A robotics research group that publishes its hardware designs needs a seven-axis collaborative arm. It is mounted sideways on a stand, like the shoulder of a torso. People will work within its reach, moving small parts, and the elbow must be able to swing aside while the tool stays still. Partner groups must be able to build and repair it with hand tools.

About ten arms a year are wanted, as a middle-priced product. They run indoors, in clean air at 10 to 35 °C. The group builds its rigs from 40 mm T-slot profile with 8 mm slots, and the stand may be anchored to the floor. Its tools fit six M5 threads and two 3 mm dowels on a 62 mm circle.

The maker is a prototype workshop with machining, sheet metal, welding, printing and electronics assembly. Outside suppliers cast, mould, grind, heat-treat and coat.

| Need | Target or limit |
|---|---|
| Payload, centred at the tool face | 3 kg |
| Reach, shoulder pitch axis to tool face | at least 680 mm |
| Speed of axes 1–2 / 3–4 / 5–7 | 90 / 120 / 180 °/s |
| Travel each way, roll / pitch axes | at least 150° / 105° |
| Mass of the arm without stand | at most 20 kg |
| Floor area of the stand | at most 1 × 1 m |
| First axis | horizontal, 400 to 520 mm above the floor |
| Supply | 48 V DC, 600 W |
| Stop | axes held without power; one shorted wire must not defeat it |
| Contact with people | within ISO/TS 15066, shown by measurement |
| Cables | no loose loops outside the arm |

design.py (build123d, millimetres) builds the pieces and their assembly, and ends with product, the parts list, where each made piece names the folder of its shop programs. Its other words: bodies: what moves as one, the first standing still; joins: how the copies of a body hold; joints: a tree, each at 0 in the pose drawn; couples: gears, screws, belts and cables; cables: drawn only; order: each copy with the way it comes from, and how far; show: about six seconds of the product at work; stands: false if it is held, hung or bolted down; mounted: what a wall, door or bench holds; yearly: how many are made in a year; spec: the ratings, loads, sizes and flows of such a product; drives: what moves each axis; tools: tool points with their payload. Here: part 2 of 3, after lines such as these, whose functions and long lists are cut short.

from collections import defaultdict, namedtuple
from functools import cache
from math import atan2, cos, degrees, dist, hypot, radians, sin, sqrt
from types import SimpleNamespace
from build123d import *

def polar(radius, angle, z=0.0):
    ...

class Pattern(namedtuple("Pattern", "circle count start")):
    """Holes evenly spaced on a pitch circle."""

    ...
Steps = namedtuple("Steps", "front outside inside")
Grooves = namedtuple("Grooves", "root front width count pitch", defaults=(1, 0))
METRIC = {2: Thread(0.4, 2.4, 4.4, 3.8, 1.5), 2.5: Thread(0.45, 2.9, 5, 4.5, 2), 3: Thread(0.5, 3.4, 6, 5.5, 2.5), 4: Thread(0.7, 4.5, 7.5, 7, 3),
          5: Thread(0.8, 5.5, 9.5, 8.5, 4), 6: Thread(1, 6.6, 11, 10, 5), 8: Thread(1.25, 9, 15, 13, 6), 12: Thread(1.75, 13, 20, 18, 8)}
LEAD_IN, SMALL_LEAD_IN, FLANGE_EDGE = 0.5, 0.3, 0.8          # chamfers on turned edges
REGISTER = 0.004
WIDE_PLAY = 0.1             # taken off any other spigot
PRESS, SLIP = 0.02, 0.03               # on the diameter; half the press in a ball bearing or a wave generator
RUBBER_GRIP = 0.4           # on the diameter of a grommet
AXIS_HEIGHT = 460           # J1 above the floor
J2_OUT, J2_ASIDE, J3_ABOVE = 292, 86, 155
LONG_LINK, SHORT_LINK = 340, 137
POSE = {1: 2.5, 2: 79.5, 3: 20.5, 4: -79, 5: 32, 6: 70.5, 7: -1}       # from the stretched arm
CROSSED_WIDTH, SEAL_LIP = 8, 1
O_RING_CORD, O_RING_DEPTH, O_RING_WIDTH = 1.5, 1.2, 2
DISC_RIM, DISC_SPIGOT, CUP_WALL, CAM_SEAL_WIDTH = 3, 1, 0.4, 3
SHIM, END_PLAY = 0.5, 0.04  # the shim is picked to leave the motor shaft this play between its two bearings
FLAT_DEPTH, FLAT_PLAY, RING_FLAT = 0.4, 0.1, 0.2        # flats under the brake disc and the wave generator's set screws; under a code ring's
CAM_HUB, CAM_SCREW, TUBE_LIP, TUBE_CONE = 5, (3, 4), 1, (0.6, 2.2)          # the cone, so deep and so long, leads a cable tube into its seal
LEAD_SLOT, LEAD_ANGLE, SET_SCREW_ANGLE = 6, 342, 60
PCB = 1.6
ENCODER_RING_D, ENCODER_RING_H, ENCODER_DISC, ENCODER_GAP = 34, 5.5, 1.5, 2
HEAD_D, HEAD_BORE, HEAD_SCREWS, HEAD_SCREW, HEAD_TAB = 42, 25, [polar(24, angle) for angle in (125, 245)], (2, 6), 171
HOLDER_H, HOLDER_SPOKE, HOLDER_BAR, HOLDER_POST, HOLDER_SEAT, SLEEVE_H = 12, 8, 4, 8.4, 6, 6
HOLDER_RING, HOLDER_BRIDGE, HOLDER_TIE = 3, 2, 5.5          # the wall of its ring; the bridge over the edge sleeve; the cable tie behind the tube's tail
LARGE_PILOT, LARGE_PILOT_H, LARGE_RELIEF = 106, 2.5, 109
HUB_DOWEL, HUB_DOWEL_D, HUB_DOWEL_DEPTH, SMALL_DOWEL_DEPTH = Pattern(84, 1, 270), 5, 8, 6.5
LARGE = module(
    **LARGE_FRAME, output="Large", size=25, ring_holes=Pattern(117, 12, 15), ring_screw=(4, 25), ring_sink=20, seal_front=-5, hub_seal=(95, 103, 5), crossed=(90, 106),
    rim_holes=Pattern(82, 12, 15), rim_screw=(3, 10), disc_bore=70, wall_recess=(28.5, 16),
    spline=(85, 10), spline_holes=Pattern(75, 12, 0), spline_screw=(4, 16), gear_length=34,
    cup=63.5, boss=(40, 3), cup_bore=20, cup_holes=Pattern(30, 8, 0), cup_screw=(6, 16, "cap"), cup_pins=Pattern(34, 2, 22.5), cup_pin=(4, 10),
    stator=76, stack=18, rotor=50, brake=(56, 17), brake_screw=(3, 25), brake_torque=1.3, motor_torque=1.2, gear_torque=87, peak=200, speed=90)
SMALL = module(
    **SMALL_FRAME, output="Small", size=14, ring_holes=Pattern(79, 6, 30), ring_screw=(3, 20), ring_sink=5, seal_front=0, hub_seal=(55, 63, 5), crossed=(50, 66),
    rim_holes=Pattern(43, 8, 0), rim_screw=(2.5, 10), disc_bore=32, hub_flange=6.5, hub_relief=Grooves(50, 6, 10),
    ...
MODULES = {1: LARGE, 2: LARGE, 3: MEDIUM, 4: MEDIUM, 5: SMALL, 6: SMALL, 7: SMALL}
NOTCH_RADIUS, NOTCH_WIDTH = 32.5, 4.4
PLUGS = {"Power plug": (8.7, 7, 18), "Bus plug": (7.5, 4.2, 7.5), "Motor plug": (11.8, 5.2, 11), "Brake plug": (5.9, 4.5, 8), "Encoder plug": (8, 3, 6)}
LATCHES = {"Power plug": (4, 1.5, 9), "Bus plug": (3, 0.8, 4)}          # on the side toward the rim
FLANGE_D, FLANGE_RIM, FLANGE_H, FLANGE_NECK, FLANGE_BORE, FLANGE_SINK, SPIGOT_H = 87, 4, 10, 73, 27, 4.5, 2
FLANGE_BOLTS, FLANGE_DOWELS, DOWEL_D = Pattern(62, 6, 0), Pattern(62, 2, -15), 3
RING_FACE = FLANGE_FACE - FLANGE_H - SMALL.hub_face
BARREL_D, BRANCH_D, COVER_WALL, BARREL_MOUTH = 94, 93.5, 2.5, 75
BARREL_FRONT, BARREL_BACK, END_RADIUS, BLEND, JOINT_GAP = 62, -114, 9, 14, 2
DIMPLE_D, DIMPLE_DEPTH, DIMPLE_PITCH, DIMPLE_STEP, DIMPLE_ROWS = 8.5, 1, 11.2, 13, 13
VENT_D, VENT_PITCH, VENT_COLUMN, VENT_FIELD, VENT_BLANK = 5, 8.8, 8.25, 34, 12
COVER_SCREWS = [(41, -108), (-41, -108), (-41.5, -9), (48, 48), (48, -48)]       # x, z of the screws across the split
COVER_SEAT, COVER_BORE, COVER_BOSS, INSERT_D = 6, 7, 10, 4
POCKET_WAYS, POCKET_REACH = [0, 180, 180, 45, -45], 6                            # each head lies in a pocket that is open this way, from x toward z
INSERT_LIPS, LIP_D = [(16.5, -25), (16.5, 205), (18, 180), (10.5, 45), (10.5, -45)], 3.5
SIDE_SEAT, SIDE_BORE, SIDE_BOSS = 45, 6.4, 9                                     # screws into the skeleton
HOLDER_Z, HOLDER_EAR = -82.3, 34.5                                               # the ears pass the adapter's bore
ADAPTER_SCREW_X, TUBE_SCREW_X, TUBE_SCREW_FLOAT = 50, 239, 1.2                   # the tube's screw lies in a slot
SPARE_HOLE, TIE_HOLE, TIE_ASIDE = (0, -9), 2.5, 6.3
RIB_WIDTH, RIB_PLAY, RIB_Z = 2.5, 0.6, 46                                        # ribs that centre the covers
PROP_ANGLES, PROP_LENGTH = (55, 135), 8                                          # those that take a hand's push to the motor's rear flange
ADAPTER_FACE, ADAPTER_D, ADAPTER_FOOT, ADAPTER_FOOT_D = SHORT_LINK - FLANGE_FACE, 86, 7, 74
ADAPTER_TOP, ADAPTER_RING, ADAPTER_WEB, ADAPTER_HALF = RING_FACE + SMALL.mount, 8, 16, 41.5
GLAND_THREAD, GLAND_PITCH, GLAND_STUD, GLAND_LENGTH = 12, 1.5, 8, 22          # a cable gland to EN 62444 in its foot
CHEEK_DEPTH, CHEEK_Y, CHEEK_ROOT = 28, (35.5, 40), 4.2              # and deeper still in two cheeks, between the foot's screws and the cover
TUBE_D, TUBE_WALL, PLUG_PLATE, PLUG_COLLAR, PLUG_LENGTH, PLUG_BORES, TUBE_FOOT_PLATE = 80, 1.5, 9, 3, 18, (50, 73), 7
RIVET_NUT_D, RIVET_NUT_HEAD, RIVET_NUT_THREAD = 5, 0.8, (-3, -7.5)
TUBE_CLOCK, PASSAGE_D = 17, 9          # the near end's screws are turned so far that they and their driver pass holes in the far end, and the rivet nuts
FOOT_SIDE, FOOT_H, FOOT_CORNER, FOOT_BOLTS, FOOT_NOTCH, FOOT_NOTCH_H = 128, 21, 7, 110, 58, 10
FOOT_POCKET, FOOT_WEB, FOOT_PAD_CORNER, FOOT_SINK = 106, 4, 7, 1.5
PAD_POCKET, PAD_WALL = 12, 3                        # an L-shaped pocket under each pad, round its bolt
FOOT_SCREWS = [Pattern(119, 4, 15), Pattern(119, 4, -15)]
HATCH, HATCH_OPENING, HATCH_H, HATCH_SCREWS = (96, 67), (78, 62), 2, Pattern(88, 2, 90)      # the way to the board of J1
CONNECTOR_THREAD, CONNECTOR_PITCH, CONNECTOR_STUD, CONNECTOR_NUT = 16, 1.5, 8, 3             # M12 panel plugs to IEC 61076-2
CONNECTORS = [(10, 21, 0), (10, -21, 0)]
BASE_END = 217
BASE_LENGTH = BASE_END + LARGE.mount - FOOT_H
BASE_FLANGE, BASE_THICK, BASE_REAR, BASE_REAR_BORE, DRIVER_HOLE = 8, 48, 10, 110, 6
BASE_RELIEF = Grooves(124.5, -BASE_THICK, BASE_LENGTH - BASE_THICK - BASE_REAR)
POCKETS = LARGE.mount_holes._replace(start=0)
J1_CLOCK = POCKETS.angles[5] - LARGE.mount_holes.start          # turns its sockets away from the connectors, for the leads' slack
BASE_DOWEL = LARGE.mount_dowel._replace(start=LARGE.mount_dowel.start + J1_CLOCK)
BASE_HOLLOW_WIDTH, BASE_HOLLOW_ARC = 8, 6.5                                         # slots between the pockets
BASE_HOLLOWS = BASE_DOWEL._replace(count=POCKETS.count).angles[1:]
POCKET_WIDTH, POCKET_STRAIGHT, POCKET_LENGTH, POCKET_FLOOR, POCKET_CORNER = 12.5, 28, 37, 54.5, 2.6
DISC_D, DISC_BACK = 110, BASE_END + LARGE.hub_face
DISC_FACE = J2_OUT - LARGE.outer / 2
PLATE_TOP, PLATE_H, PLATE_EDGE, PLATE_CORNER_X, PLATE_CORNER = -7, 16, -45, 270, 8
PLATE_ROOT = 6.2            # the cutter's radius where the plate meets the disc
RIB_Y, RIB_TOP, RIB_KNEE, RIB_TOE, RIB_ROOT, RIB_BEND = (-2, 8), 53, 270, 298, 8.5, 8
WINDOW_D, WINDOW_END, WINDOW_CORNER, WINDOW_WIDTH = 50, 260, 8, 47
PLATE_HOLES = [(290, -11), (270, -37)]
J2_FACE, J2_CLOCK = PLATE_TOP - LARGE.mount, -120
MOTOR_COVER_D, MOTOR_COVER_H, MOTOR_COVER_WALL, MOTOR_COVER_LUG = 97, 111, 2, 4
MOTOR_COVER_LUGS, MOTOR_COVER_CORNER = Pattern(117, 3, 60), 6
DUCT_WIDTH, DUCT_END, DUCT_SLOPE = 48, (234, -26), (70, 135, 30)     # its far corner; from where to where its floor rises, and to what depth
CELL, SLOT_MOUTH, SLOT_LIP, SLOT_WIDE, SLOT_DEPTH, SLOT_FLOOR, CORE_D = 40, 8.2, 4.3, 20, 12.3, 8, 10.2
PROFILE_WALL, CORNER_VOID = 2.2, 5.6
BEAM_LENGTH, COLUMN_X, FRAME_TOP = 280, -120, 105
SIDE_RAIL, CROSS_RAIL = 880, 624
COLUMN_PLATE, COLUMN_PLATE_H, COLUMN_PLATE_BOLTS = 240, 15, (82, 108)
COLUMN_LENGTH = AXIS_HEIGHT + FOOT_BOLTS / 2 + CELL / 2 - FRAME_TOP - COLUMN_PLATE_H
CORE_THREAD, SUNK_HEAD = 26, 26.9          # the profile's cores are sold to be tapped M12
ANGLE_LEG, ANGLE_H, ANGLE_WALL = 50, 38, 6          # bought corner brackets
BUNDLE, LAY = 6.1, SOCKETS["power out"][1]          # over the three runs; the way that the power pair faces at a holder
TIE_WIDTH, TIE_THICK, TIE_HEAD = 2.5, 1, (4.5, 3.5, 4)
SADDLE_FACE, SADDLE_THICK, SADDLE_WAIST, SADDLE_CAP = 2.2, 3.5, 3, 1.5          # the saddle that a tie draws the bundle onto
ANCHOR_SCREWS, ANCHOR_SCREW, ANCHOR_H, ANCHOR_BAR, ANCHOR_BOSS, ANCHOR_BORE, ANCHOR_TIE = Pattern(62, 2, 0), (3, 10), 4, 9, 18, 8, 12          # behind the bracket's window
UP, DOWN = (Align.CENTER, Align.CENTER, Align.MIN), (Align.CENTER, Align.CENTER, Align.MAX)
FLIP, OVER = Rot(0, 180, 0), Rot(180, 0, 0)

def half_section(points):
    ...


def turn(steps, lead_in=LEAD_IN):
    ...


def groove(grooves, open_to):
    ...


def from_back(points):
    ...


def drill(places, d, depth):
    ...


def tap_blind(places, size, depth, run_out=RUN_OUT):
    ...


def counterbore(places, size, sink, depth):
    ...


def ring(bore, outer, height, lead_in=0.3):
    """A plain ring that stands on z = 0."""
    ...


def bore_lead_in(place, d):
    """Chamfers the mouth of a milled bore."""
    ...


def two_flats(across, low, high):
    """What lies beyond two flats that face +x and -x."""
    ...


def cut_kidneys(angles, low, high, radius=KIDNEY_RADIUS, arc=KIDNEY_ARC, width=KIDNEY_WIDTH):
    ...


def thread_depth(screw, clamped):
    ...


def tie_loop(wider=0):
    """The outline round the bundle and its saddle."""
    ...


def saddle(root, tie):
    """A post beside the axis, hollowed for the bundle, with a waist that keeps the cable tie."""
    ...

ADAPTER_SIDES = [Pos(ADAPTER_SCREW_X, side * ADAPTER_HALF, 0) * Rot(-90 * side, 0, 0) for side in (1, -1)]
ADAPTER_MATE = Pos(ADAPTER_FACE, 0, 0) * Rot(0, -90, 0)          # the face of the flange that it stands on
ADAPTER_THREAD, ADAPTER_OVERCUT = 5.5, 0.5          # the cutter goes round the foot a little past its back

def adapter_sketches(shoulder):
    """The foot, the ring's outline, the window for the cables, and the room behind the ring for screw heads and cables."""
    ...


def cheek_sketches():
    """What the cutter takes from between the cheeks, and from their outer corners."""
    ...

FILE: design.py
def adapter(shoulder):
    """A round foot on the flange before it, and square to that a ring that takes the next joint module."""
    foot, outline, window, room = adapter_sketches(shoulder)
    web = CHEEK_DEPTH if shoulder else ADAPTER_WEB
    with BuildPart() as part:
        extrude(outline, amount=-web)
        extrude(room, amount=-web, mode=Mode.SUBTRACT)
        extrude(window, amount=-web, mode=Mode.SUBTRACT)
        if shoulder:
            for scrap in cheek_sketches():
                extrude(scrap, amount=-web, mode=Mode.SUBTRACT)
        drill([(0, 0, ADAPTER_TOP)], SMALL.collar, web)
        bore_lead_in((0, 0, ADAPTER_TOP), SMALL.collar)
        with Locations(ADAPTER_MATE * Pos(0, 0, ADAPTER_FOOT)):
            add(ring(ADAPTER_FOOT_D, 1.5 * ADAPTER_D, ADAPTER_OVERCUT, 0), mode=Mode.SUBTRACT)
        extrude(foot, amount=ADAPTER_FOOT)
        on_foot = lambda points: [ADAPTER_MATE * place for place in from_back(points)]
        drill(on_foot(FLANGE_BOLTS.at()), METRIC[5].clear, ADAPTER_FOOT)
        drill(on_foot(FLANGE_DOWELS.at()), DOWEL_D + SLIP, ADAPTER_FOOT)
        drill(on_foot([(0, 0, 0)]), GLAND_THREAD, ADAPTER_FOOT)
        drill(SMALL.mount_holes.at(ADAPTER_TOP), METRIC[4].clear, web)
        drill(SMALL.mount_dowel.at(ADAPTER_TOP), DOWEL_D + SLIP, web)
        tap_blind(ADAPTER_SIDES, 3, ADAPTER_THREAD)
    return part.part


def make_link_adapter(): return adapter(False)
def make_shoulder_adapter(): return adapter(True)          # the whole arm bends this one out of its ring's plane


# ================================================================ covers

def branch_end(link):
    return link - BARREL_FRONT - JOINT_GAP


def side_screws(link):
    """x and z of each screw from a cover into the skeleton, and the y of the face that it draws the cover onto."""
    into_tube = [(TUBE_SCREW_X, 0, TUBE_D / 2 + RIVET_NUT_HEAD)] if link == LONG_LINK else []
    return [(0, HOLDER_Z, HOLDER_EAR), (ADAPTER_SCREW_X, 0, ADAPTER_HALF), *into_tube]


def from_side(x, y, z):
    """A place whose z axis points away from the covers' split."""
    return Pos(x, y, z) * Rot(-90 if y >= 0 else 90, 0, 0)


def pocket_places(y):
    """The middle of each cover screw's pocket, with x the way that it opens."""
    return [Pos(x, y, z) * Rot(90, 0, 0) * Rot(0, 0, angle) * Pos(POCKET_REACH / 2, 0) for (x, z), angle in zip(COVER_SCREWS, POCKET_WAYS)]


def tee(link, inset):
    """Barrel and branch as one solid: the outside with its blend, or inset by the wall, the room inside."""
    with BuildPart() as part:
        with Locations((0, 0, BARREL_BACK + inset)):
            Cylinder(BARREL_D / 2 - inset, BARREL_FRONT - BARREL_BACK - 2 * inset, rotation=(0, 0, 180), align=UP)
        fillet(part.edges().filter_by(GeomType.CIRCLE).sort_by(Axis.Z)[0], END_RADIUS - inset)
        with BuildSketch(Plane((0, 0, 0), (0, 0, 1), (1, 0, 0))):
            Circle(BRANCH_D / 2 - inset)
        extrude(amount=branch_end(link) + inset)
        if not inset:
            fillet(part.edges().filter_by(GeomType.BSPLINE), BLEND)
    return part.part


def onto_blend(point, normal):
    """Lifts a point of the barrel or the branch onto the blend between them, where the blend covers it."""
    reach, side = BARREL_D / 2 + BLEND, 1 if point.Z > 0 else -1
    centres = (Vector(x, y, side * sqrt(max((BRANCH_D / 2 + BLEND) ** 2 - y * y, 0))) for x, y, _ in (polar(reach, k / 2) for k in range(170)))
    along, across = (abs(point.Z), point.X) if abs(normal.Z) < 1e-6 and abs(normal.X) > 1e-6 else (point.X, abs(point.Z))
    if along >= across * reach / (BARREL_D / 2):
        return point, normal
    centre = min(centres, key=lambda c: (c - point).length)
    normal = (centre - point).normalized()
    return centre - normal * BLEND, normal


def dimples(link):
    """Staggered rows along barrel and branch, clear of the split, the rims, the screws and each other."""
    found, edge = [], DIMPLE_D / 2 + 1
    pockets = COVER_SCREWS + [(place.position.X, place.position.Z) for place in pocket_places(0)]
    holes = [(x, z, COVER_BORE / 2) for x, z in pockets] + [(x, z, SIDE_BORE / 2) for x, z, _ in side_screws(link)] + [(*SPARE_HOLE, 1.5)]
    for row in range(DIMPLE_ROWS):
        c, s, _ = polar(1, 90 + (row - DIMPLE_ROWS // 2) * DIMPLE_STEP)
        stations = [(k + row % 2 / 2) * DIMPLE_PITCH for k in range(-12, 26)]
        on_barrel = [(Vector(c, s, 0) * BARREL_D / 2 + (0, 0, z), Vector(c, s, 0)) for z in (HOLDER_Z + t for t in stations)
                     if BARREL_BACK + END_RADIUS + edge < z < BARREL_FRONT - edge and (c < 1e-6 or abs(z) > c * BARREL_D / 2 + 4)]
        on_branch = [(Vector(0, s, c) * BRANCH_D / 2 + (x, 0, 0), Vector(0, s, c)) for x in (ADAPTER_SCREW_X + t for t in stations)
                     if abs(c) * BRANCH_D / 2 + 4 < x < branch_end(link) - edge]
        for point, normal in on_barrel + on_branch:
            point, normal = onto_blend(point, normal)
            wide_x, wide_z = edge * sqrt(1 - normal.X ** 2), edge * sqrt(1 - normal.Z ** 2)
            off_holes = all(hypot((point.X - x) / (r + wide_x), (point.Z - z) / (r + wide_z)) > 1 for x, z, r in holes)
            off_ties = point.Y > TIE_ASIDE + edge or abs(point.Z - HOLDER_Z) > edge
            if off_holes and off_ties and all((point - other.origin).length > DIMPLE_D + 0.8 for other in found):
                found.append(Plane(point, z_dir=normal))
    return [plane.offset(-DIMPLE_DEPTH).location for plane in found]


def vents():
    spots = [((k + (column + 1) % 2 / 2) * VENT_PITCH, (column + 0.5) * VENT_COLUMN) for column in range(4) for k in range(-4, 5)]
    return [(x, y, BARREL_BACK + COVER_WALL) for x, y in spots if VENT_BLANK < hypot(x, y) < VENT_FIELD]


@cache
def cover_half(link):
    """The half on +y, with all that both halves share."""
    outside, bore = tee(link, 0), BARREL_D / 2 - COVER_WALL
    with BuildPart() as room:
        add(tee(link, COVER_WALL))
        with BuildSketch(*pocket_places(0)):
            SlotCenterToCenter(POCKET_REACH, COVER_BOSS)
        extrude(amount=BARREL_D / 2, both=True, mode=Mode.SUBTRACT)
        for x, z, y in side_screws(link):
            with Locations(from_side(x, y, z)):
                Cylinder(SIDE_BOSS / 2, BARREL_D / 2 - y, align=UP, mode=Mode.SUBTRACT)
        with Locations(*[Rot(0, 0, angle) * Pos((SMALL.body + RIB_PLAY) / 2, 0, RING_FACE + SMALL.flange_back) for angle in PROP_ANGLES]):
            Box(BARREL_D / 4, RIB_WIDTH, PROP_LENGTH, align=(Align.MIN, Align.CENTER, Align.MIN), mode=Mode.SUBTRACT)
        with Locations((0, 0, RIB_Z)):
            add(ring(SMALL.outer + RIB_PLAY, 2 * bore + 1, RIB_WIDTH, 0), mode=Mode.SUBTRACT)
        with Locations(ADAPTER_MATE * Pos(0, 0, 1)):
            add(ring(ADAPTER_FOOT_D + RIB_PLAY, 2 * bore + 1, RIB_WIDTH, 0), mode=Mode.SUBTRACT)
    with BuildPart() as part:
        add(outside)
        add(room.part, mode=Mode.SUBTRACT)
        split(bisect_by=Plane.XZ, keep=Keep.BOTTOM)
        drill(vents(), VENT_D, COVER_WALL)
        drill([(0, 0, BARREL_FRONT)], BARREL_MOUTH, COVER_WALL)
        heads = [from_side(x, BARREL_D / 2 + 1, z) for x, z, _ in side_screws(link)]
        drill(heads, SIDE_BORE, BARREL_D / 2 + 1 - SIDE_SEAT)
        drill(heads + [from_side(SPARE_HOLE[0], BARREL_D / 2 + 1, SPARE_HOLE[1])], METRIC[3].clear, BARREL_D / 2 + 1 - HOLDER_EAR)
        if link == LONG_LINK:
            for width, floor in ((SIDE_BORE, SIDE_SEAT), (METRIC[3].clear, HOLDER_EAR)):
                with BuildSketch(from_side(TUBE_SCREW_X, floor, 0)):
                    SlotCenterToCenter(TUBE_SCREW_FLOAT, width)
                extrude(amount=BARREL_D / 2, mode=Mode.SUBTRACT)
        with Locations(Pos(0, TIE_ASIDE, HOLDER_Z) * Rot(0, 90, 0)):
            Cylinder(TIE_HOLE / 2, BARREL_D + 2, mode=Mode.SUBTRACT)
        with Locations(*dimples(link)):
            Cylinder(DIMPLE_D / 2, 3 * DIMPLE_DEPTH, align=UP, mode=Mode.SUBTRACT)
    return part.part


def insert_cover(link):
    with BuildPart() as part:
        add(cover_half(link))
        drill([from_side(x, BARREL_D / 2, z) for x, z in COVER_SCREWS], INSERT_D, BARREL_D / 2)
        drill([Pos(x, y, z) * Rot(0, -90 - angle, 0) for (x, z), (y, angle) in zip(COVER_SCREWS, INSERT_LIPS)], LIP_D, POCKET_REACH)
    return part.part


def screw_cover(link):
    with BuildPart() as part:
        add(cover_half(link).mirror(Plane.XZ))
        heads = [from_side(x, -BARREL_D / 2, z) for x, z in COVER_SCREWS]
        drill(heads, METRIC[3].clear, BARREL_D / 2)
        with BuildSketch(*pocket_places(-COVER_SEAT)):
            SlotCenterToCenter(POCKET_REACH, COVER_BORE)
        extrude(amount=BARREL_D / 2, mode=Mode.SUBTRACT)
    return part.part


def make_short_insert_cover(): return insert_cover(SHORT_LINK)
def make_short_screw_cover(): return screw_cover(SHORT_LINK)
def make_long_insert_cover(): return insert_cover(LONG_LINK)
def make_long_screw_cover(): return screw_cover(LONG_LINK)


def motor_cup(inset):
    """Cup and cable duct of the motor cover as one solid: the outside, or inset by the wall, the room inside."""
    depth, (rise, end, shallow) = MOTOR_COVER_H - inset, DUCT_SLOPE
    with BuildPart() as duct:
        with BuildSketch() as plan:
            Rectangle(end, DUCT_WIDTH - 2 * inset, align=(Align.MIN, Align.CENTER))
            with Locations(Rot(0, 0, -J2_CLOCK) * Pos(DUCT_END[0] + inset - J2_OUT, DUCT_END[1] + inset - J2_ASIDE)):
                Rectangle(end, end, align=Align.MIN, mode=Mode.INTERSECT)
            fillet(plan.vertices().filter_by(lambda corner: corner.X > 1), MOTOR_COVER_CORNER - inset)
        extrude(amount=-depth)
        with BuildSketch(Plane.XZ):
            Polygon((rise - inset / 2, -depth), (end, -depth), (end, 2 * inset - shallow), align=None)
        extrude(amount=DUCT_WIDTH, both=True, mode=Mode.SUBTRACT)
    with BuildPart() as part:
        Cylinder(MOTOR_COVER_D / 2 - inset, depth, align=DOWN)
        fillet(part.edges().filter_by(GeomType.CIRCLE).sort_by(Axis.Z)[0], MOTOR_COVER_CORNER - inset)
        add(duct.part)
    return part.part


def make_motor_cover():
    """Hangs under the bracket over the J2 motor, its board and the cables from the window"""
    with BuildPart() as part:
        add(motor_cup(0))
        with BuildSketch():
            for angle in MOTOR_COVER_LUGS.angles:
                with Locations(Rot(0, 0, angle) * Pos(MOTOR_COVER_LUGS.circle / 2 - 8, 0)):
                    SlotCenterToCenter(16, 10)
        extrude(amount=-MOTOR_COVER_LUG)
        add(motor_cup(MOTOR_COVER_WALL), mode=Mode.SUBTRACT)
        drill(MOTOR_COVER_LUGS.at(), METRIC[3].clear, MOTOR_COVER_LUG)
        drill([(x, side * y, MOTOR_COVER_WALL - MOTOR_COVER_H) for x, y, _ in vents() for side in (1, -1)], VENT_D, MOTOR_COVER_WALL)
    return part.part


# ================================================================ base and shoulder bracket

FOOT_CORNERS = [(x * FOOT_BOLTS / 2, y * FOOT_BOLTS / 2, FOOT_H) for x in (1, -1) for y in (1, -1)]


def foot_sketches():
    """The outline, the cross of cable notches that leaves four pads, and the opening under the hatch."""
    with BuildSketch() as outline:
        RectangleRounded(FOOT_SIDE, FOOT_SIDE, FOOT_CORNER)
    with BuildSketch() as notches:
        Rectangle(FOOT_NOTCH, 1.5 * FOOT_SIDE)
        Rectangle(1.5 * FOOT_SIDE, FOOT_NOTCH)
        fillet(notches.vertices().sort_by_distance((0, 0, 0))[:4], FOOT_PAD_CORNER)
    with BuildSketch() as opening:
        SlotOverall(*HATCH_OPENING, rotation=90)
    return outline.sketch, notches.sketch, opening.sketch


def pad_pockets():
    """The middle line of each pad's pocket."""
    near, far = FOOT_NOTCH / 2 + PAD_WALL + PAD_POCKET / 2, FOOT_SIDE / 2 - PAD_WALL - PAD_POCKET / 2
    return [[(x * near, y * far), (x * near, y * near), (x * far, y * near)] for x in (1, -1) for y in (1, -1)]


def make_foot():
    outline, notches, opening = foot_sketches()
    with BuildPart() as part:
        extrude(outline, amount=FOOT_H)
        extrude(notches, amount=FOOT_NOTCH_H, mode=Mode.SUBTRACT)
        with BuildSketch():
            for start, corner, end in pad_pockets():
                for tip in (start, end):
                    SlotArc(Edge.make_line(corner, tip), PAD_POCKET)
        extrude(amount=FOOT_NOTCH_H, dir=(0, 0, 1), mode=Mode.SUBTRACT)
        with Locations((0, 0, FOOT_H)):
            Cylinder((BASE_REAR_BORE - WIDE_PLAY) / 2, SPIGOT_H, align=UP)
        drill([(0, 0, FOOT_H + SPIGOT_H)], FOOT_POCKET, FOOT_H + SPIGOT_H - FOOT_NOTCH_H - FOOT_WEB)
        extrude(opening, amount=FOOT_H, mode=Mode.SUBTRACT)
        counterbore(FOOT_CORNERS, 8, FOOT_SINK, FOOT_H)
        drill([p for pattern in FOOT_SCREWS for p in pattern.at(FOOT_H)], METRIC[4].clear, FOOT_H - FOOT_NOTCH_H)
        drill(from_back(HATCH_SCREWS.at(FOOT_NOTCH_H)), 3, FOOT_WEB)
    return part.part


CONNECTOR_HOLE = CONNECTOR_THREAD + 0.4


def hatch_outline():
    with BuildSketch() as outline:
        SlotOverall(*HATCH, rotation=90)
    return outline.sketch


def make_hatch():
    """Carries the two connectors, and comes off between the stand's beams"""
    with BuildPart() as part:
        extrude(hatch_outline(), amount=HATCH_H)
        drill(from_back(CONNECTORS), CONNECTOR_HOLE, HATCH_H)
        drill(HATCH_SCREWS.at(HATCH_H), METRIC[3].clear, HATCH_H)
    return part.part


BASE_STEPS = Steps(0, [(LARGE.outer, -BASE_LENGTH)], [(LARGE_PILOT, -BASE_THICK), (BASE_REAR_BORE, -BASE_LENGTH)])
POCKET_OUTLINE = [(-POCKET_WIDTH / 2, -BASE_FLANGE), (-POCKET_WIDTH / 2, -BASE_FLANGE - POCKET_STRAIGHT), (0, -BASE_FLANGE - POCKET_LENGTH - 2),
                  (POCKET_WIDTH / 2, -BASE_FLANGE - POCKET_STRAIGHT), (POCKET_WIDTH / 2, -BASE_FLANGE)]


def screw_pocket():
    with BuildSketch(Plane.YZ.offset(POCKET_FLOOR)) as pocket:
        Polygon(*POCKET_OUTLINE, align=None)
        fillet(pocket.vertices(), POCKET_CORNER)
    return pocket.sketch


def make_base_housing():
    """The tube round the J1 motor; its pointed pockets take the screws into the gear case, and a straight driver reaches them from the foot's end."""
    with BuildPart() as part:
        turn(BASE_STEPS)
        groove(BASE_RELIEF, LARGE_PILOT - 2)
        cut_kidneys(BASE_HOLLOWS, -BASE_THICK, 0, POCKETS.circle / 2, BASE_HOLLOW_ARC, BASE_HOLLOW_WIDTH)
        drill(BASE_DOWEL.at(), HUB_DOWEL_D + SLIP, HUB_DOWEL_DEPTH)
        for angle in POCKETS.angles:
            extrude(Rot(0, 0, angle) * screw_pocket(), amount=LARGE.outer / 4, mode=Mode.SUBTRACT)
        drill(POCKETS.at(), METRIC[4].clear, BASE_THICK)
        drill(from_back(POCKETS.at(-BASE_LENGTH)), DRIVER_HOLE, BASE_REAR)
        drill(from_back([p for pattern in FOOT_SCREWS for p in pattern.at(-BASE_LENGTH)]), 4, BASE_REAR)
    return part.part


def plate_outline():
    """Corners of the bracket's plate; its slanted edge runs from the near corner to a tangent on the J2 seat."""
    run, rise, radius = J2_OUT - PLATE_CORNER_X, J2_ASIDE - PLATE_EDGE, LARGE.outer / 2
    span = hypot(run, rise)
    c, s = radius / span, sqrt(1 - (radius / span) ** 2)
    tangent = (J2_OUT + radius * (s * rise - c * run) / span, J2_ASIDE - radius * (s * run + c * rise) / span)
    return [(DISC_FACE, J2_ASIDE), (DISC_FACE, PLATE_EDGE), (PLATE_CORNER_X, PLATE_EDGE), tangent, (J2_OUT, J2_ASIDE)]


DISC_MATE = Location(Plane((DISC_BACK, 0, 0), (0, 1, 0), (1, 0, 0)))          # the face of the J1 hub
J2_SEAT = Pos(J2_OUT, J2_ASIDE, PLATE_TOP) * Rot(0, 0, J2_CLOCK)
RIB_BACK = [(DISC_FACE, RIB_TOP), (RIB_KNEE, RIB_TOP), (RIB_TOE, PLATE_TOP), (RIB_TOE + 0.7 * RIB_BEND, PLATE_TOP)]
LUG_THREAD = 8


def bracket_sketches():
    """From above: the plate and the rib's root, each with the cutter's radius at the disc, and the cables' way through the plate."""
    with BuildSketch(Plane.XY.offset(PLATE_TOP)) as plate:
        Polygon(*plate_outline(), align=None)
        fillet(plate.vertices().sort_by_distance((PLATE_CORNER_X, PLATE_EDGE, 0))[0], PLATE_CORNER)
        with Locations((J2_OUT, J2_ASIDE)):
            Circle(LARGE.outer / 2)
        with Locations((DISC_FACE, PLATE_EDGE)):
            Rectangle(PLATE_ROOT, PLATE_ROOT, align=(Align.MIN, Align.MAX))
        with Locations((DISC_FACE + PLATE_ROOT, PLATE_EDGE - PLATE_ROOT)):
            Circle(PLATE_ROOT, mode=Mode.SUBTRACT)
    with BuildSketch(Plane.XY.offset(PLATE_TOP)) as root:
        with Locations((DISC_FACE, sum(RIB_Y) / 2)):
            Rectangle(RIB_ROOT, RIB_Y[1] - RIB_Y[0] + 2 * RIB_ROOT, align=(Align.MIN, Align.CENTER))
        with Locations((DISC_FACE + RIB_ROOT, RIB_Y[0] - RIB_ROOT), (DISC_FACE + RIB_ROOT, RIB_Y[1] + RIB_ROOT)):
            Circle(RIB_ROOT, mode=Mode.SUBTRACT)
    with BuildSketch(Plane.XY.offset(PLATE_TOP)) as opening:
        with Locations((DISC_FACE, 0)):
            RectangleRounded(WINDOW_END - DISC_FACE, WINDOW_WIDTH, RIB_ROOT, align=(Align.MIN, Align.CENTER))
    return plate.sketch, root.sketch, opening.sketch


def bracket_rib(plate):
    """Its sides blend into the plate with the radius of its bends."""
    with BuildPart() as rib:
        with BuildSketch(Plane.XZ.offset(-RIB_Y[1] - RIB_BEND)):
            with BuildLine():
                FilletPolyline(*RIB_BACK, radius=RIB_BEND)
                Polyline(RIB_BACK[-1], (RIB_BACK[-1][0], PLATE_TOP - 1), (DISC_FACE, PLATE_TOP - 1), RIB_BACK[0])
            make_face()
        extrude(amount=RIB_Y[1] - RIB_Y[0] + 2 * RIB_BEND)
        with BuildSketch(Plane.YZ):
            with Locations((RIB_Y[0] - 2 * RIB_BEND, PLATE_TOP), (RIB_Y[1] + 2 * RIB_BEND, PLATE_TOP)):
                RectangleRounded(4 * RIB_BEND, 2 * RIB_TOP, RIB_BEND, align=(Align.CENTER, Align.MIN))
        extrude(amount=2 * RIB_TOE, mode=Mode.SUBTRACT)
        extrude(plate, amount=2 * RIB_TOP, both=True, mode=Mode.INTERSECT)
    return rib.part


def make_shoulder_bracket():
    """A disc on the J1 hub, a plate that carries J2 to one side, and a rib between them."""
    plate, root, opening = bracket_sketches()
    with BuildPart() as part:
        extrude(plate, amount=-PLATE_H)
        with Locations(DISC_MATE):
            Cylinder(DISC_D / 2, DISC_FACE - DISC_BACK, align=UP)
            Cylinder((LARGE.hub_recess[0] - WIDE_PLAY) / 2, SPIGOT_H, align=DOWN)
        add(bracket_rib(plate))
        extrude(root, amount=RIB_TOP - PLATE_TOP)
        extrude(opening, amount=-PLATE_H - 1, mode=Mode.SUBTRACT)
        on_disc = lambda points: [DISC_MATE * place for place in from_back(points)]
        with BuildPart(DISC_MATE * Pos(0, 0, -SPIGOT_H), mode=Mode.SUBTRACT) as window:
            Cylinder(WINDOW_D / 2, WINDOW_END - DISC_BACK + SPIGOT_H, align=UP)
            fillet(window.edges().filter_by(GeomType.CIRCLE).sort_by(Axis.X)[-1], WINDOW_CORNER)
        drill(on_disc(LARGE.hub_holes.at()), METRIC[5].clear, DISC_FACE - DISC_BACK)
        drill(on_disc(HUB_DOWEL.at()), HUB_DOWEL_D + SLIP, DISC_FACE - DISC_BACK)
        tap_blind(on_disc(ANCHOR_SCREWS.at(-SPIGOT_H)), ANCHOR_SCREW[0], thread_depth(ANCHOR_SCREW, ANCHOR_H))
        drill([J2_SEAT], LARGE_PILOT, PLATE_H)
        bore_lead_in(J2_SEAT, LARGE_PILOT)
        drill([J2_SEAT * Pos(p) for p in LARGE.mount_dowel.at()], HUB_DOWEL_D + SLIP, PLATE_H)
        drill([J2_SEAT * Pos(p) for p in LARGE.mount_holes.at()], METRIC[4].clear, PLATE_H)
        tap_blind([J2_SEAT * place for place in from_back(MOTOR_COVER_LUGS.at(-PLATE_H))], 3, LUG_THREAD)
        drill([(x, y, PLATE_TOP) for x, y in PLATE_HOLES], 3, PLATE_H)
    return part.part


def make_cable_anchor():
    """Spans the back of the bracket's window, and grips the harness where it leaves J1"""
    with BuildPart() as part:
        with BuildSketch():
            SlotCenterToCenter(ANCHOR_SCREWS.circle, ANCHOR_BAR)
            Circle(ANCHOR_BOSS / 2)
            Circle(ANCHOR_BORE / 2, mode=Mode.SUBTRACT)
        extrude(amount=-ANCHOR_H)
        add(saddle(-ANCHOR_H, ANCHOR_TIE))
        drill(ANCHOR_SCREWS.at(), METRIC[ANCHOR_SCREW[0]].clear, ANCHOR_H)
    return part.part

# ================================================================ stand

def profile_section(across, high):
    """Outline, voids and core centres of a T-slot profile of so many cells."""
    w, h = across * CELL / 2, high * CELL / 2
    slot = [(-SLOT_MOUTH / 2, 0), (-SLOT_MOUTH / 2, SLOT_LIP), (-SLOT_WIDE / 2, SLOT_LIP), (-SLOT_WIDE / 2, SLOT_DEPTH - (SLOT_WIDE - SLOT_FLOOR) / 2), (-SLOT_FLOOR / 2, SLOT_DEPTH)]
    slot += [(-u, v) for u, v in reversed(slot)]
    centres = lambda count: [(k + 0.5 - count / 2) * CELL for k in range(count)]
    outline, bays = [], []
    for turned, count, half, depth in ((0, across, w, h), (90, high, h, w), (180, across, w, h), (270, high, h, w)):
        c, s = round(cos(radians(turned))), round(sin(radians(turned)))
        on_side = lambda points: [(c * u - s * (v - depth), s * u + c * (v - depth)) for u, v in points]
        outline += on_side([(1.5 - half, 0), *[(at + u, v) for at in centres(count) for u, v in slot], (half - 1.5, 0)])
        if count > 1:          # the central void reaches out between two slots
            neck, waist = CELL / 2 - SLOT_WIDE / 2 - PROFILE_WALL, SLOT_DEPTH - (SLOT_WIDE - SLOT_FLOOR) / 2 + 1
            bays += on_side([(-SLOT_DEPTH, CELL - SLOT_DEPTH if high > 1 else waist + SLOT_DEPTH - neck), (-SLOT_DEPTH, waist + SLOT_DEPTH - neck), (-neck, waist),
                             (-neck, PROFILE_WALL), (neck, PROFILE_WALL), (neck, waist), (SLOT_DEPTH, waist + SLOT_DEPTH - neck)][high == 1:])
    near, far = PROFILE_WALL, PROFILE_WALL + CORNER_VOID
    corners = [[(x * (w - u), y * (h - v)) for u, v in ((near, near), (far, near), (far, far), (near, far))][::x * y] for x in (1, -1) for y in (1, -1)]
    return outline, [bays, *corners], [(x, y) for x in centres(across) for y in centres(high)]


def profile(across, high, length):
    outline, voids, cores = profile_section(across, high)
    with BuildPart() as part:
        with BuildSketch():
            Polygon(*outline, align=None)
            for void in voids:
                Polygon(*void, align=None, mode=Mode.SUBTRACT)
            with Locations(*cores):
                Circle(CORE_D / 2, mode=Mode.SUBTRACT)
        extrude(amount=length)
    return part.part


def make_side_rail(): return profile(2, 1, SIDE_RAIL)
def make_cross_rail(): return profile(2, 1, CROSS_RAIL)
def make_beam(): return profile(2, 1, BEAM_LENGTH)


CORES = [(x, y, 0) for x, y in profile_section(2, 2)[2]]
PLATE_BOLTS = [(side * x, y * CELL / 2, COLUMN_PLATE_H) for side in (1, -1) for x in COLUMN_PLATE_BOLTS for y in (1, -1)]


def make_column():
    with BuildPart() as part:
        add(profile(2, 2, COLUMN_LENGTH))
        drill(from_back(CORES), 12, CORE_THREAD)
    return part.part


def column_plate_outline():
    with BuildSketch() as outline:
        RectangleRounded(COLUMN_PLATE, 2 * CELL, 2)
    return outline.sketch


def make_column_plate():
    with BuildPart() as part:
        extrude(column_plate_outline(), amount=COLUMN_PLATE_H)
        drill(PLATE_BOLTS, METRIC[8].clear, COLUMN_PLATE_H)
        with Locations(*from_back(CORES)):
            CounterSinkHole(METRIC[12].clear / 2, SUNK_HEAD / 2 + 0.1, counter_sink_angle=90)
    return part.part


# ================================================================ bought parts

def screw(d, length, head="cap"):
    """ISO 4762, the same with the head of the next size down, ISO 7380 or ISO 10642; the origin is on the face that bears, or on the top of a sunk head."""
    t, tip, rim = METRIC[d - 1 if head == "slim" else d], min(0.12 * d, 0.6), (0.95 if d < 6 else 0.875) * d
    head = "cap" if head == "slim" else head
    top = {"cap": d, "button": 0.55 * d, "sunk": 0}[head]
    crown = {"cap": [(d / 2, 0), (t.head / 2, 0), (t.head / 2, 0.9 * d), (t.head / 2 - 0.1 * d, d)],
             "button": [(d / 2, 0), (rim, 0), (rim, 0.1 * d), (0.72 * d, 0.35 * d), (0.45 * d, top)],
             "sunk": [(d / 2, d / 2 - SUNK_HEAD / 2), (SUNK_HEAD / 2, 0)]}[head]
    with BuildPart() as part:
        revolve(half_section([(0, -length), (d / 2 - tip, -length), (d / 2, tip - length), *crown, (0, top)]), Axis.Z)
        with BuildSketch(Plane.XY.offset(top)):
            RegularPolygon((0.64 * d if head == "button" else t.key) / 2, 6, major_radius=False)
        extrude(amount=-(0.35 if head == "button" else 0.55) * d, mode=Mode.SUBTRACT)
    return part.part


def set_screw(d, length):
    """ISO 4026; the origin is on its top face."""
    with BuildPart() as part:
        Cylinder(d / 2, length, align=DOWN)
        chamfer(part.edges().filter_by(GeomType.CIRCLE).sort_by(Axis.Z)[0], 0.12 * d)
        with BuildSketch():
            RegularPolygon(0.225 * d, 6, major_radius=False)
        extrude(amount=-0.55 * d, mode=Mode.SUBTRACT)
    return part.part


def dowel(d, length):
    with BuildPart() as part:
        Cylinder(d / 2, length, align=UP)
        chamfer(part.edges().filter_by(GeomType.CIRCLE), 0.1 * d)
    return part.part


def spring_pin(d, length):
    """ISO 8752, drawn as it sits; the origin is on its outer end."""
    with BuildPart() as part:
        turn(Steps(0, [(d + 2 * PRESS, -length)], [(0.6 * d, -length)]), 0)
        Box(d, 0.3, length, align=(Align.MIN, Align.CENTER, Align.MAX), mode=Mode.SUBTRACT)
    return part.part


def insert(length):
    with BuildPart() as part:
        turn(Steps(0, [(INSERT_D, -length)], [(3, -length)]), 0)
    return part.part


def rivet_nut():
    """Drawn before its shank bulges behind the wall"""
    start, end = RIVET_NUT_THREAD
    with BuildPart() as part:
        turn(Steps(RIVET_NUT_HEAD, [(RIVET_NUT_D + 3, 0), (RIVET_NUT_D, end)], [(RIVET_NUT_D - 1, start), (3, end)]), 0)
    return part.part


def cable_gland():
    """Its thread points to -z, and its dome nut is drawn down on the bundle."""
    with BuildPart() as part:
        turn(Steps(GLAND_LENGTH, [(GLAND_THREAD, -GLAND_STUD)], [(BUNDLE, 7), (BUNDLE + 1, -GLAND_STUD)]), 0)
        for low, high in ((0, 3.5), (5.5, 16)):
            with BuildSketch(Plane.XY.offset(low)):
                RegularPolygon(7.5, 6, major_radius=False)
                Circle(GLAND_THREAD / 2, mode=Mode.SUBTRACT)
            extrude(amount=high - low)
        revolve(half_section([(GLAND_THREAD / 2, 16), (7.5, 16), (7.5, 18.5), (GLAND_THREAD / 2, GLAND_LENGTH)]), Axis.Z)
    return part.part


def cable_tie():
    """Drawn tight round the bundle and a saddle, with its tail cut off."""
    with BuildPart() as part:
        with BuildSketch():
            add(tie_loop(TIE_THICK))
            add(tie_loop(), mode=Mode.SUBTRACT)
        extrude(amount=TIE_WIDTH / 2, both=True)
        with Locations((SADDLE_FACE, -BUNDLE / 2, 0)):
            Box(*TIE_HEAD, align=(Align.MAX, Align.MAX, Align.CENTER))
    return part.part


def lead_sleeve(s):
    """Lies round the motor's lead, squeezed in the rear flange's slot and shut in by winding, housing and brake."""
    return ring(4, LEAD_SLOT + RUBBER_GRIP, s.rear_spigot + s.rear_plate)


def edge_sleeve(s):
    """Covers an end of the cable tube; its collar lies under z = 0."""
    with BuildPart() as part:
        turn(Steps(SLEEVE_H, [(s.tube_bore + RUBBER_GRIP, 0), (s.tube, -1.5)], [(s.tube_bore - 1, -1.5)]), 0)
    return part.part


def standoff(length, stud):
    """M3, male and female: the stud points to -z."""
    with BuildPart() as part:
        with BuildSketch():
            RegularPolygon(2.75, 6, major_radius=False)
        extrude(amount=length)
        Cylinder(1.5, stud, align=DOWN)
        drill([(0, 0, length)], 3, 7)
    return part.part


def ball_bearing_ring(sizes, outer):
    """The balls are drawn as a bead on the inner ring, which runs in the outer ring's race."""
    bore, d, width = sizes
    parting, ball = bore + 0.32 * (d - bore), min(0.2 * (d - bore), 0.12 * bore)
    with BuildPart() as part:
        turn(Steps(width, [(d if outer else parting, 0)], [(parting + 0.4 if outer else bore, 0)]), 0.3)
        with Locations((0, 0, width / 2)):
            Torus(parting / 2 + 0.3, ball / 2 + 0.05 * outer, mode=Mode.SUBTRACT if outer else Mode.ADD)
    return part.part


def crossed_roller_ring(s, outer):
    """The rollers are drawn as a ridge on the inner ring, which runs in the outer ring's vee."""
    pitch = sum(s.crossed) / 4 + (0.05 if outer else -0.05)
    rim, edge = (s.crossed[1] / 2, -0.5) if outer else (s.crossed[0] / 2, 0.5)
    half = [(rim, 0.5), (rim + edge, 0), (pitch - 0.4 * edge / 0.5, 0), (pitch - 0.4 * edge / 0.5, 1), (pitch, 1), (pitch, 2), (pitch + 2, CROSSED_WIDTH / 2)]
    with BuildPart() as part:
        revolve(half_section(half + [(r, CROSSED_WIDTH - z) for r, z in half[-2::-1]]), Axis.Z)
    return part.part


def lip_seal(bore, d, width):
    """The lip is drawn a little into the shaft that it presses on."""
    r, outer, wall = bore / 2, d / 2, min(1, (d - bore) / 6)
    with BuildPart() as part:
        revolve(half_section([(outer, 0.3), (outer, width), (r + wall, width), (r - 0.1, 0.3 * width), (r + 0.7 * wall, 0.1 * width),
                              (r + 1.5 * wall, width - 1), (outer - wall, width - 1), (outer - wall, 0), (outer - 0.3, 0)]), Axis.Z)
    return part.part


def o_ring(inside):
    with BuildPart() as part:
        Torus((inside + O_RING_CORD) / 2, O_RING_CORD / 2)
    return part.part


def shim(s):
    return ring(s.lip_bore + 0.5, s.bearing[1] - 0.1, SHIM, 0)


def circular_spline(s):
    with BuildPart() as part:
        turn(Steps(s.spline[1], [(s.spline[0], 0)], [(s.cup + 1.1, 0)]), 0.3)
        drill(s.spline_holes.at(s.spline[1]), METRIC[s.spline_screw[0]].clear, s.spline[1])
    return part.part


def flexspline(s):
    """A thin cup with a boss in its floor and the band of teeth at its mouth."""
    top, bore = s.gear_length, s.cup - 2 * CUP_WALL
    with BuildPart() as part:
        turn(Steps(top, [(s.boss[0], top - 1), (s.cup, s.spline[1] + 1), (s.cup + 1, 0)],
                   [(s.cup_bore + PRESS / 2 + REGISTER, top - s.boss[1]), (bore, 0)]), 0)
        groove(Grooves(bore, top - 1 - CUP_WALL, s.boss[1] - 1 - CUP_WALL), s.boss[0])
        drill(s.cup_holes.at(top), METRIC[s.cup_screw[0]].clear, s.boss[1])
        drill(s.cup_pins.at(top), s.cup_pin[0] + PRESS / 2, s.boss[1])
    return part.part


def cam_screw_places(s):
    return [Rot(0, 0, angle) * Pos(s.across_flats / 2 + CAM_SCREW[1], 0, s.cam_screw_z) * Rot(0, 90, 0) for angle in (0, 180)]


def wave_generator(s):
    """The cam with its thin ball bearing. It goes on cold with a light press, and two set screws bear on the shaft's flats;
    its hub has a groove for a puller, and holds the seal that runs on the cable tube."""
    d, width, seat, hub = s.cup - 2 * CUP_WALL - 0.1, s.spline[1], s.bearing[0] - 1, s.across_flats + 2 * CAM_SCREW[1]
    with BuildPart() as part:
        turn(Steps(s.nose + 0.5 + CAM_SEAL_WIDTH, [(hub, width), (d, 0)], [(seat, 0)]), SMALL_LEAD_IN)
        groove(Grooves(hub - 2.5, s.nose + 2, 2), hub + 1)
        drill(cam_screw_places(s), CAM_SCREW[0], CAM_SCREW[1] + 1)
        for front in (width, 1):
            groove(Grooves(0.8 * d, front, 1), 0.94 * d)
    return part.part


def stator(s):
    """18 slots; z = 0 is the front of the stack."""
    bore = s.rotor + 1
    with BuildPart() as part:
        turn(Steps(s.end_turns, [(s.stator - 3, 0), (s.stator, -s.stack), (s.stator - 3, -s.stack - s.end_turns)],
                   [(bore + 2, 0), (bore, -s.stack), (bore + 2, -s.stack - s.end_turns)]), 0.3)
        with BuildSketch():
            with PolarLocations(bore / 2, 18):
                Rectangle(1.6, 1.5)
        extrude(amount=-s.stack, mode=Mode.SUBTRACT)
    return part.part


def rotor(s):
    """16 magnets on a steel yoke."""
    with BuildPart() as part:
        with BuildSketch():
            Circle(s.rotor / 2)
            Circle(s.rotor_bore / 2, mode=Mode.SUBTRACT)
            with PolarLocations(s.rotor / 2, 16):
                Rectangle(3, 1, mode=Mode.SUBTRACT)
        extrude(amount=-s.stack - 2)
    return part.part


def brake_disc_d(s):
    return s.brake_holes.circle - 6


def brake_body(s):
    """Pressure plate, springs, armature and coil; z = 0 lies on the rear flange."""
    with BuildPart() as part:
        turn(Steps(0, [(s.brake[0], -s.brake[1])], [(s.bearing[0] + 5, -1.9), (brake_disc_d(s) + 1, -4.1), (s.bearing[0] + 5, -s.brake[1])]), 0.3)
        groove(Grooves(s.brake[0] - 2, -2, 2), s.brake[0] + 1)
        drill(s.brake_holes.at(), METRIC[3].clear, s.brake[1])
    return part.part


def brake_disc(s):
    """Slides on the shaft's flats, so that it finds its place between the brake's plates."""
    hub, seat = s.bearing[0] + 4, s.bearing[0] - 1
    with BuildPart() as bore:
        Cylinder((seat + SLIP) / 2, 7, align=DOWN)
        add(two_flats(s.across_flats + FLAT_PLAY, -7, 0), mode=Mode.SUBTRACT)
    with BuildPart() as part:
        turn(Steps(-0.5, [(hub, -2), (brake_disc_d(s), -4), (hub, -7)], [(seat - 2, -7)]), 0.3)
        add(bore.part, mode=Mode.SUBTRACT)
    return part.part


SET_SCREW, SET_SCREW_Z = (2, 3), (ENCODER_RING_H + ENCODER_DISC) / 2


def set_screw_place(seat):
    return Pos(seat / 2 - RING_FLAT + SET_SCREW[1], 0, SET_SCREW_Z) * Rot(0, 90, 0)


def encoder_ring(seat, play, nose=0):
    """A shoulder, or its nose against the bearing, sets its air gap; a set screw on a flat holds it there."""
    with BuildPart() as part:
        turn(Steps(ENCODER_RING_H, [(seat + 2 * (SET_SCREW[1] - RING_FLAT), ENCODER_DISC), (ENCODER_RING_D, 0), *[(seat + 2.5, -nose)] * bool(nose)],
                   [(seat + play, -nose)]), 0.3)
        drill([set_screw_place(seat)], SET_SCREW[0], SET_SCREW[1] + 1)
    return part.part


def encoder_head():
    """A half ring of board with two ears and a tab for its lead; it lies on z = 0."""
    with BuildPart() as part:
        with BuildSketch():
            Circle(HEAD_D / 2)
            Rectangle(HEAD_D, HEAD_D, align=(Align.MAX, Align.CENTER), mode=Mode.INTERSECT)
            for end in (*HEAD_SCREWS, polar(NOTCH_RADIUS, HEAD_TAB)):
                SlotArc(Edge.make_line(Vector(end) * 0.6, end), 4.6)
            Circle(HEAD_BORE / 2, mode=Mode.SUBTRACT)
        extrude(amount=PCB)
        drill(from_back(HEAD_SCREWS), METRIC[HEAD_SCREW[0]].clear, PCB)
        with Locations((2 - ENCODER_RING_D / 2, 0, PCB)):
            Box(5, 8, ENCODER_GAP - 0.5, align=UP)
    return part.part


def plug(name):
    """A board socket with its plug in it; two cut corners are the key."""
    long, wide, high = PLUGS[name]
    with BuildPart() as part:
        Box(wide, long, high, align=UP)
        chamfer(part.edges().filter_by(Axis.Z).group_by(Axis.Y)[0], 1)
        with Locations((0, 0, high / 2)):
            Box(wide + 1, long + 1, 0.4, mode=Mode.SUBTRACT)
            Box(wide - 1.6, long - 1.6, 0.4)
        if name in LATCHES:
            across, proud, tall = LATCHES[name]
            with Locations((-wide / 2, 0, high - 1)):
                Box(proud, across, tall, align=(Align.MAX, Align.CENTER, Align.MAX))
    return part.part


def connector():
    """M12 panel plug on an M16 x 1.5 thread, which points to +z."""
    with BuildPart() as part:
        Cylinder(CONNECTOR_THREAD / 2, CONNECTOR_STUD, align=UP)
        with BuildSketch():
            RegularPolygon(9.5, 6, major_radius=False)
        extrude(amount=-5)
        Cylinder(6, 17, align=DOWN)
        drill(from_back([(0, 0, -17)]), 9.5, 9)
    return part.part


def connector_nut():
    with BuildPart() as part:
        with BuildSketch():
            RegularPolygon(9.5, 6, major_radius=False)
            Circle(CONNECTOR_THREAD / 2, mode=Mode.SUBTRACT)
        extrude(amount=CONNECTOR_NUT)
    return part.part


NUT_BACK = -SLOT_LIP - 6


def slot_nut():
    """z = 0 is the profile's face, and the slot runs along x."""
    with BuildPart() as part:
        with BuildSketch(Plane.YZ):
            Polygon((-8, -SLOT_LIP), (-8, -SLOT_LIP - 3), (-5.2, NUT_BACK), (5.2, NUT_BACK), (8, -SLOT_LIP - 3), (8, -SLOT_LIP), align=None)
        extrude(amount=11, both=True)
        drill([(0, 0, 0)], 8, SLOT_DEPTH)
    return part.part


ANGLE_BOLTS = [Pos(CELL / 2, ANGLE_WALL, 0) * Rot(-90, 0, 0), Pos(ANGLE_WALL, CELL / 2, 0) * Rot(0, 90, 0) * Rot(0, 0, 90)]


def corner_bracket():
    with BuildPart() as part:
        with BuildSketch():
            with BuildLine():
                Polyline((ANGLE_WALL, ANGLE_LEG), (0, ANGLE_LEG), (0, 0), (ANGLE_LEG, 0), (ANGLE_LEG, ANGLE_WALL))
                RadiusArc((ANGLE_LEG, ANGLE_WALL), (ANGLE_WALL, ANGLE_LEG), 1.2 * ANGLE_LEG)
            make_face()
        extrude(amount=ANGLE_H / 2, both=True)
        with Locations((ANGLE_WALL, ANGLE_WALL, 0)):
            Box(ANGLE_LEG, ANGLE_LEG, ANGLE_H - 8, align=(Align.MIN, Align.MIN, Align.CENTER), mode=Mode.SUBTRACT)
        drill(ANGLE_BOLTS, METRIC[8].clear, ANGLE_WALL)
    return part.part


def floor_foot():
    """z = 0 bears on the rail; the plate has two holes for floor anchors."""
    height = FRAME_TOP - CELL
    with BuildPart() as part:
        revolve(half_section([(0, 10), (4, 10), (4, 0), (12, 0), (12, -6), (7, -8), (7, 18 - height), (20, 8 - height), (40, 6 - height), (40, -height), (0, -height)]), Axis.Z)
        drill(Pattern(58, 2, 0).at(10 - height), 9, 10)
    return part.part


# ================================================================ where the copies stand

places, bodies, joins, pieces = defaultdict(list), defaultdict(list), [], {}


def made(name, material, finish):
    pieces[name] = {"folder": name.lower().replace(" ", "_"), "material": material, "finish": finish}


def bought(name, sold_as, finish, grams=None, material=None, **more):
    pieces[name] = {"bought": sold_as, "finish": finish, **({"grams": grams} if grams else {}), **({"material": material} if material else {}), **more}


def thread(d, start, end, male=False, pitch=None):
    return {"male": male, "d": d, "pitch": pitch or METRIC[d].pitch, "from": [0, 0, start], "to": [0, 0, end]}


def radial_thread(d, length, place):
    return {**thread(d, 0, 0), "from": point(place, 0, 0, 0), "to": point(place, 0, 0, -length)}


def put(piece, place, body):
    """Enters one copy, and gives its name."""
    places[piece].append(place)
    bodies[body].append(name := f"{piece}-{len(places[piece])}")
    return name


def way(frame, z=1):
    """The frame's z axis in the product, or its opposite."""
    return [round(v * z, 6) for v in Plane(frame).z_dir]


def point(frame, *xyz):
    return [round(v, 4) for v in (frame * Pos(*xyz)).position]


def step(names, direction, travel=60, **more):
    return {"put": names if isinstance(names, list) else [names], "from": direction, "travel": travel, **more}


def fasten(d, length, heads, body, head="cap", travel=0):
    """Screws that share a direction, and the step that puts them in."""
    name = f"{head.capitalize()} screw M{d}x{length}"
    if head == "slim":
        bought(name, f"socket cap screw with a small head, M{d} x {length}", "blackened steel", material="steel", threads=[thread(d, 0, -length, male=True)])
    else:
        bought(name, f"{dict(cap='ISO4762', cover='ISO4762', button='ISO7380', sunk='ISO10642')[head]} M{d}x{length}", "blackened steel" if head == "cap" else "stainless steel")
    return step([put(name, place, body) for place in heads], way(heads[0]), length + 5 + travel)


def front(frame, points):
    return [frame * Pos(*p) for p in points]


def back(frame, points):
    return [frame * place for place in from_back(points)]


def pinned(holes, d, length, body, into, sunk=6):
    """Dowels pressed so deep into a piece, and the step that puts them in."""
    bought(name := f"Dowel {d}x{length}", f"ISO2338 {d}x{length}", "steel")
    names = [put(name, place * Pos(0, 0, -sunk), body) for place in holes]
    joins.extend([name, into, "press"] for name in names)
    return step(names, way(holes[0]), length)


# ---- stand
GROUND = "stand and base"
bodies[GROUND] = []
X, Y, Z = Vector(1, 0, 0), Vector(0, 1, 0), Vector(0, 0, 1)
frame_at = lambda origin, x, z: Location(Plane(Vector(origin), x, z))
RAIL_Z, SIDE_X, CROSS_Y = FRAME_TOP - CELL / 2, CROSS_RAIL / 2 + CELL, SIDE_RAIL / 2 - CELL
nuts_in = defaultdict(list)


def slot_nut_in(member, face, along, middle):
    """A slot nut under that point of a face; it slides in from the profile's nearer end."""
    off = (face.position - Vector(middle)).dot(along)
    name = put("Slot nut", frame_at(face.position, along, Plane(face).z_dir), GROUND)
    nuts_in[member].append((abs(off), step(name, list(along * (1 if off >= 0 else -1)), SIDE_RAIL / 2)))


def bracket_between(corner, x, y, members, lift=False):
    """A corner bracket whose legs lie along x and y; members: what each leg is bolted to, its slot's direction and its middle."""
    if x.cross(y).Z < 0:
        x, y, members = y, x, members[::-1]
    place = frame_at(corner, x, Z)
    steps = [step(put("Corner bracket", place, GROUND), list((x + y).normalized()), 30)]
    for bolt, member in zip(ANGLE_BOLTS, members):
        slot_nut_in(member[0], place * bolt * Pos(0, 0, -ANGLE_WALL), *member[1:])
        screwed = fasten(8, 16, [place * bolt], GROUND, "button")
        steps.append({"put": screwed["put"], "path": [list(Vector(screwed["from"]) * 1.5 * ANGLE_LEG), [0, 0, 80]]} if lift else screwed)
    return steps


cross = {k: (put("Cross rail", frame_at((COLUMN_X - CROSS_RAIL / 2, k * CROSS_Y, RAIL_Z), Y, X), GROUND), X, (COLUMN_X, 0, 0)) for k in (0, 1, -1)}
sides = {k: (put("Side rail", frame_at((COLUMN_X + k * SIDE_X, SIDE_RAIL / 2, RAIL_Z), X, -Y), GROUND), Y, (0, 0, 0)) for k in (1, -1)}
PLATE = Pos(COLUMN_X, 0, FRAME_TOP)
column_plate = put("Column plate", PLATE, GROUND)
column = (put("Column", PLATE * Pos(0, 0, COLUMN_PLATE_H), GROUND), Z, (0, 0, 0))
beams = {k: (put("Beam", frame_at((-CELL, BEAM_LENGTH / 2, AXIS_HEIGHT + k * FOOT_BOLTS / 2), X, -Y), GROUND), Y, (0, 0, 0)) for k in (-1, 1)}
frame_steps = [s for k in (1, -1) for rail, toward in ((1, -1), (-1, 1), (0, -1), (0, 1))
               for s in bracket_between((COLUMN_X + k * CROSS_RAIL / 2, rail * CROSS_Y + toward * CELL, RAIL_Z), X * -k, Y * toward, [cross[rail], sides[k]], lift=True)]
beam_steps = {k: [s for side in (1, -1) for s in bracket_between((-2 * CELL, side * CELL, AXIS_HEIGHT + k * FOOT_BOLTS / 2), -X, Y * side, [column, beams[k]])] for k in (-1, 1)}
for bolt in front(PLATE, PLATE_BOLTS):
    slot_nut_in(cross[0][0], bolt * Pos(0, 0, -COLUMN_PLATE_H), *cross[0][1:])
feet = []
for k in (1, -1):
    for end in (1, -1):
        seat = Pos(COLUMN_X + k * (SIDE_X + CELL / 2), end * CROSS_Y, FRAME_TOP - CELL)
        slot_nut_in(sides[k][0], seat * FLIP, *sides[k][1:])
        feet.append(put("Floor foot", seat, GROUND))
FOOT = Pos(0, 0, AXIS_HEIGHT) * Rot(0, 90, 0)
for bolt in front(FOOT, FOOT_CORNERS):
    beam = beams[1 if bolt.position.Z > AXIS_HEIGHT else -1]
    slot_nut_in(beam[0], bolt * Pos(0, 0, -FOOT_H), *beam[1:])


def with_nuts(member):
    return {"group": member[0], "steps": [{"put": [member[0]]}, *[s for _, s in sorted(nuts_in[member[0]], key=lambda nut: nut[0])]]}


order = [*map(with_nuts, [*cross.values(), *sides.values(), column, *beams.values()]),
         {"put": [f"@{sides[1][0]}"]}, *[step(f"@{rail[0]}", [-1, 0, 0]) for rail in cross.values()], step(f"@{sides[-1][0]}", [-1, 0, 0]),
         *frame_steps, step(feet, [0, 0, -1], 20),
         {"group": "post", "steps": [{"put": [f"@{column[0]}"]}, step(column_plate, [0, 0, -1]), fasten(12, 35, back(PLATE, CORES), GROUND, "sunk")]},
         step("@post", [0, 0, 1]), fasten(8, 25, front(PLATE, PLATE_BOLTS), GROUND),
         *[s for k in (-1, 1) for s in (step(f"@{beams[k][0]}", [1, 0, 0]), *beam_steps[k])]]

# ---- the chain of joints
LINKS = [GROUND, "bracket", "shoulder", "upper arm", "elbow", "forearm", "wrist", "tool flange"]
BRACKET = Pos(0, 0, AXIS_HEIGHT) * Rot(POSE[1], 0, 0)
LINK_BEFORE = {3: SHORT_LINK, 4: LONG_LINK, 5: SHORT_LINK, 6: LONG_LINK, 7: SHORT_LINK}
CASE = {1: FOOT * Pos(0, 0, BASE_END) * Rot(0, 0, J1_CLOCK), 2: BRACKET * J2_SEAT * Pos(0, 0, -LARGE.mount)}          # each module's fixed frame
TWIST = {1: 90 + POSE[1] - J1_CLOCK, 2: POSE[2] - J2_CLOCK, **{n: POSE[n] + 180 * (n in (4, 6)) for n in range(3, 8)}}
OUTPUT = {n: CASE[n] * Rot(0, 0, TWIST[n]) for n in (1, 2)}                                     # and the frame of its output
TEE = {}
for n in range(3, 8):
    reach = J3_ABOVE - J2_FACE if n == 3 else LINK_BEFORE[n] - RING_FACE
    TEE[n] = OUTPUT[n - 1] * Pos(0, 0, reach) * Rot(0, 90, 0)
    CASE[n] = TEE[n] * Pos(0, 0, RING_FACE)
    OUTPUT[n] = CASE[n] * Rot(0, 0, TWIST[n])
HUB = {n: OUTPUT[n] * Rot(0, 0, TUBE_CLOCK * (LINK_BEFORE.get(n + 1) == LONG_LINK)) for n in OUTPUT}
joints, couples, drives, parts_of = [], [], [], {}


def tied(place, body, post):
    """A cable tie round the harness and that saddle, and the step that draws it tight."""
    joins.append([name := put("Cable tie", place, body), post, "tie"])
    return {"put": [name], "in_place": "tied"}


def tied_to_holder(n):
    return tied(CASE[n] * Pos(0, 0, MODULES[n].tail - HOLDER_TIE) * OVER, LINKS[n - 1], parts_of[n].holder)
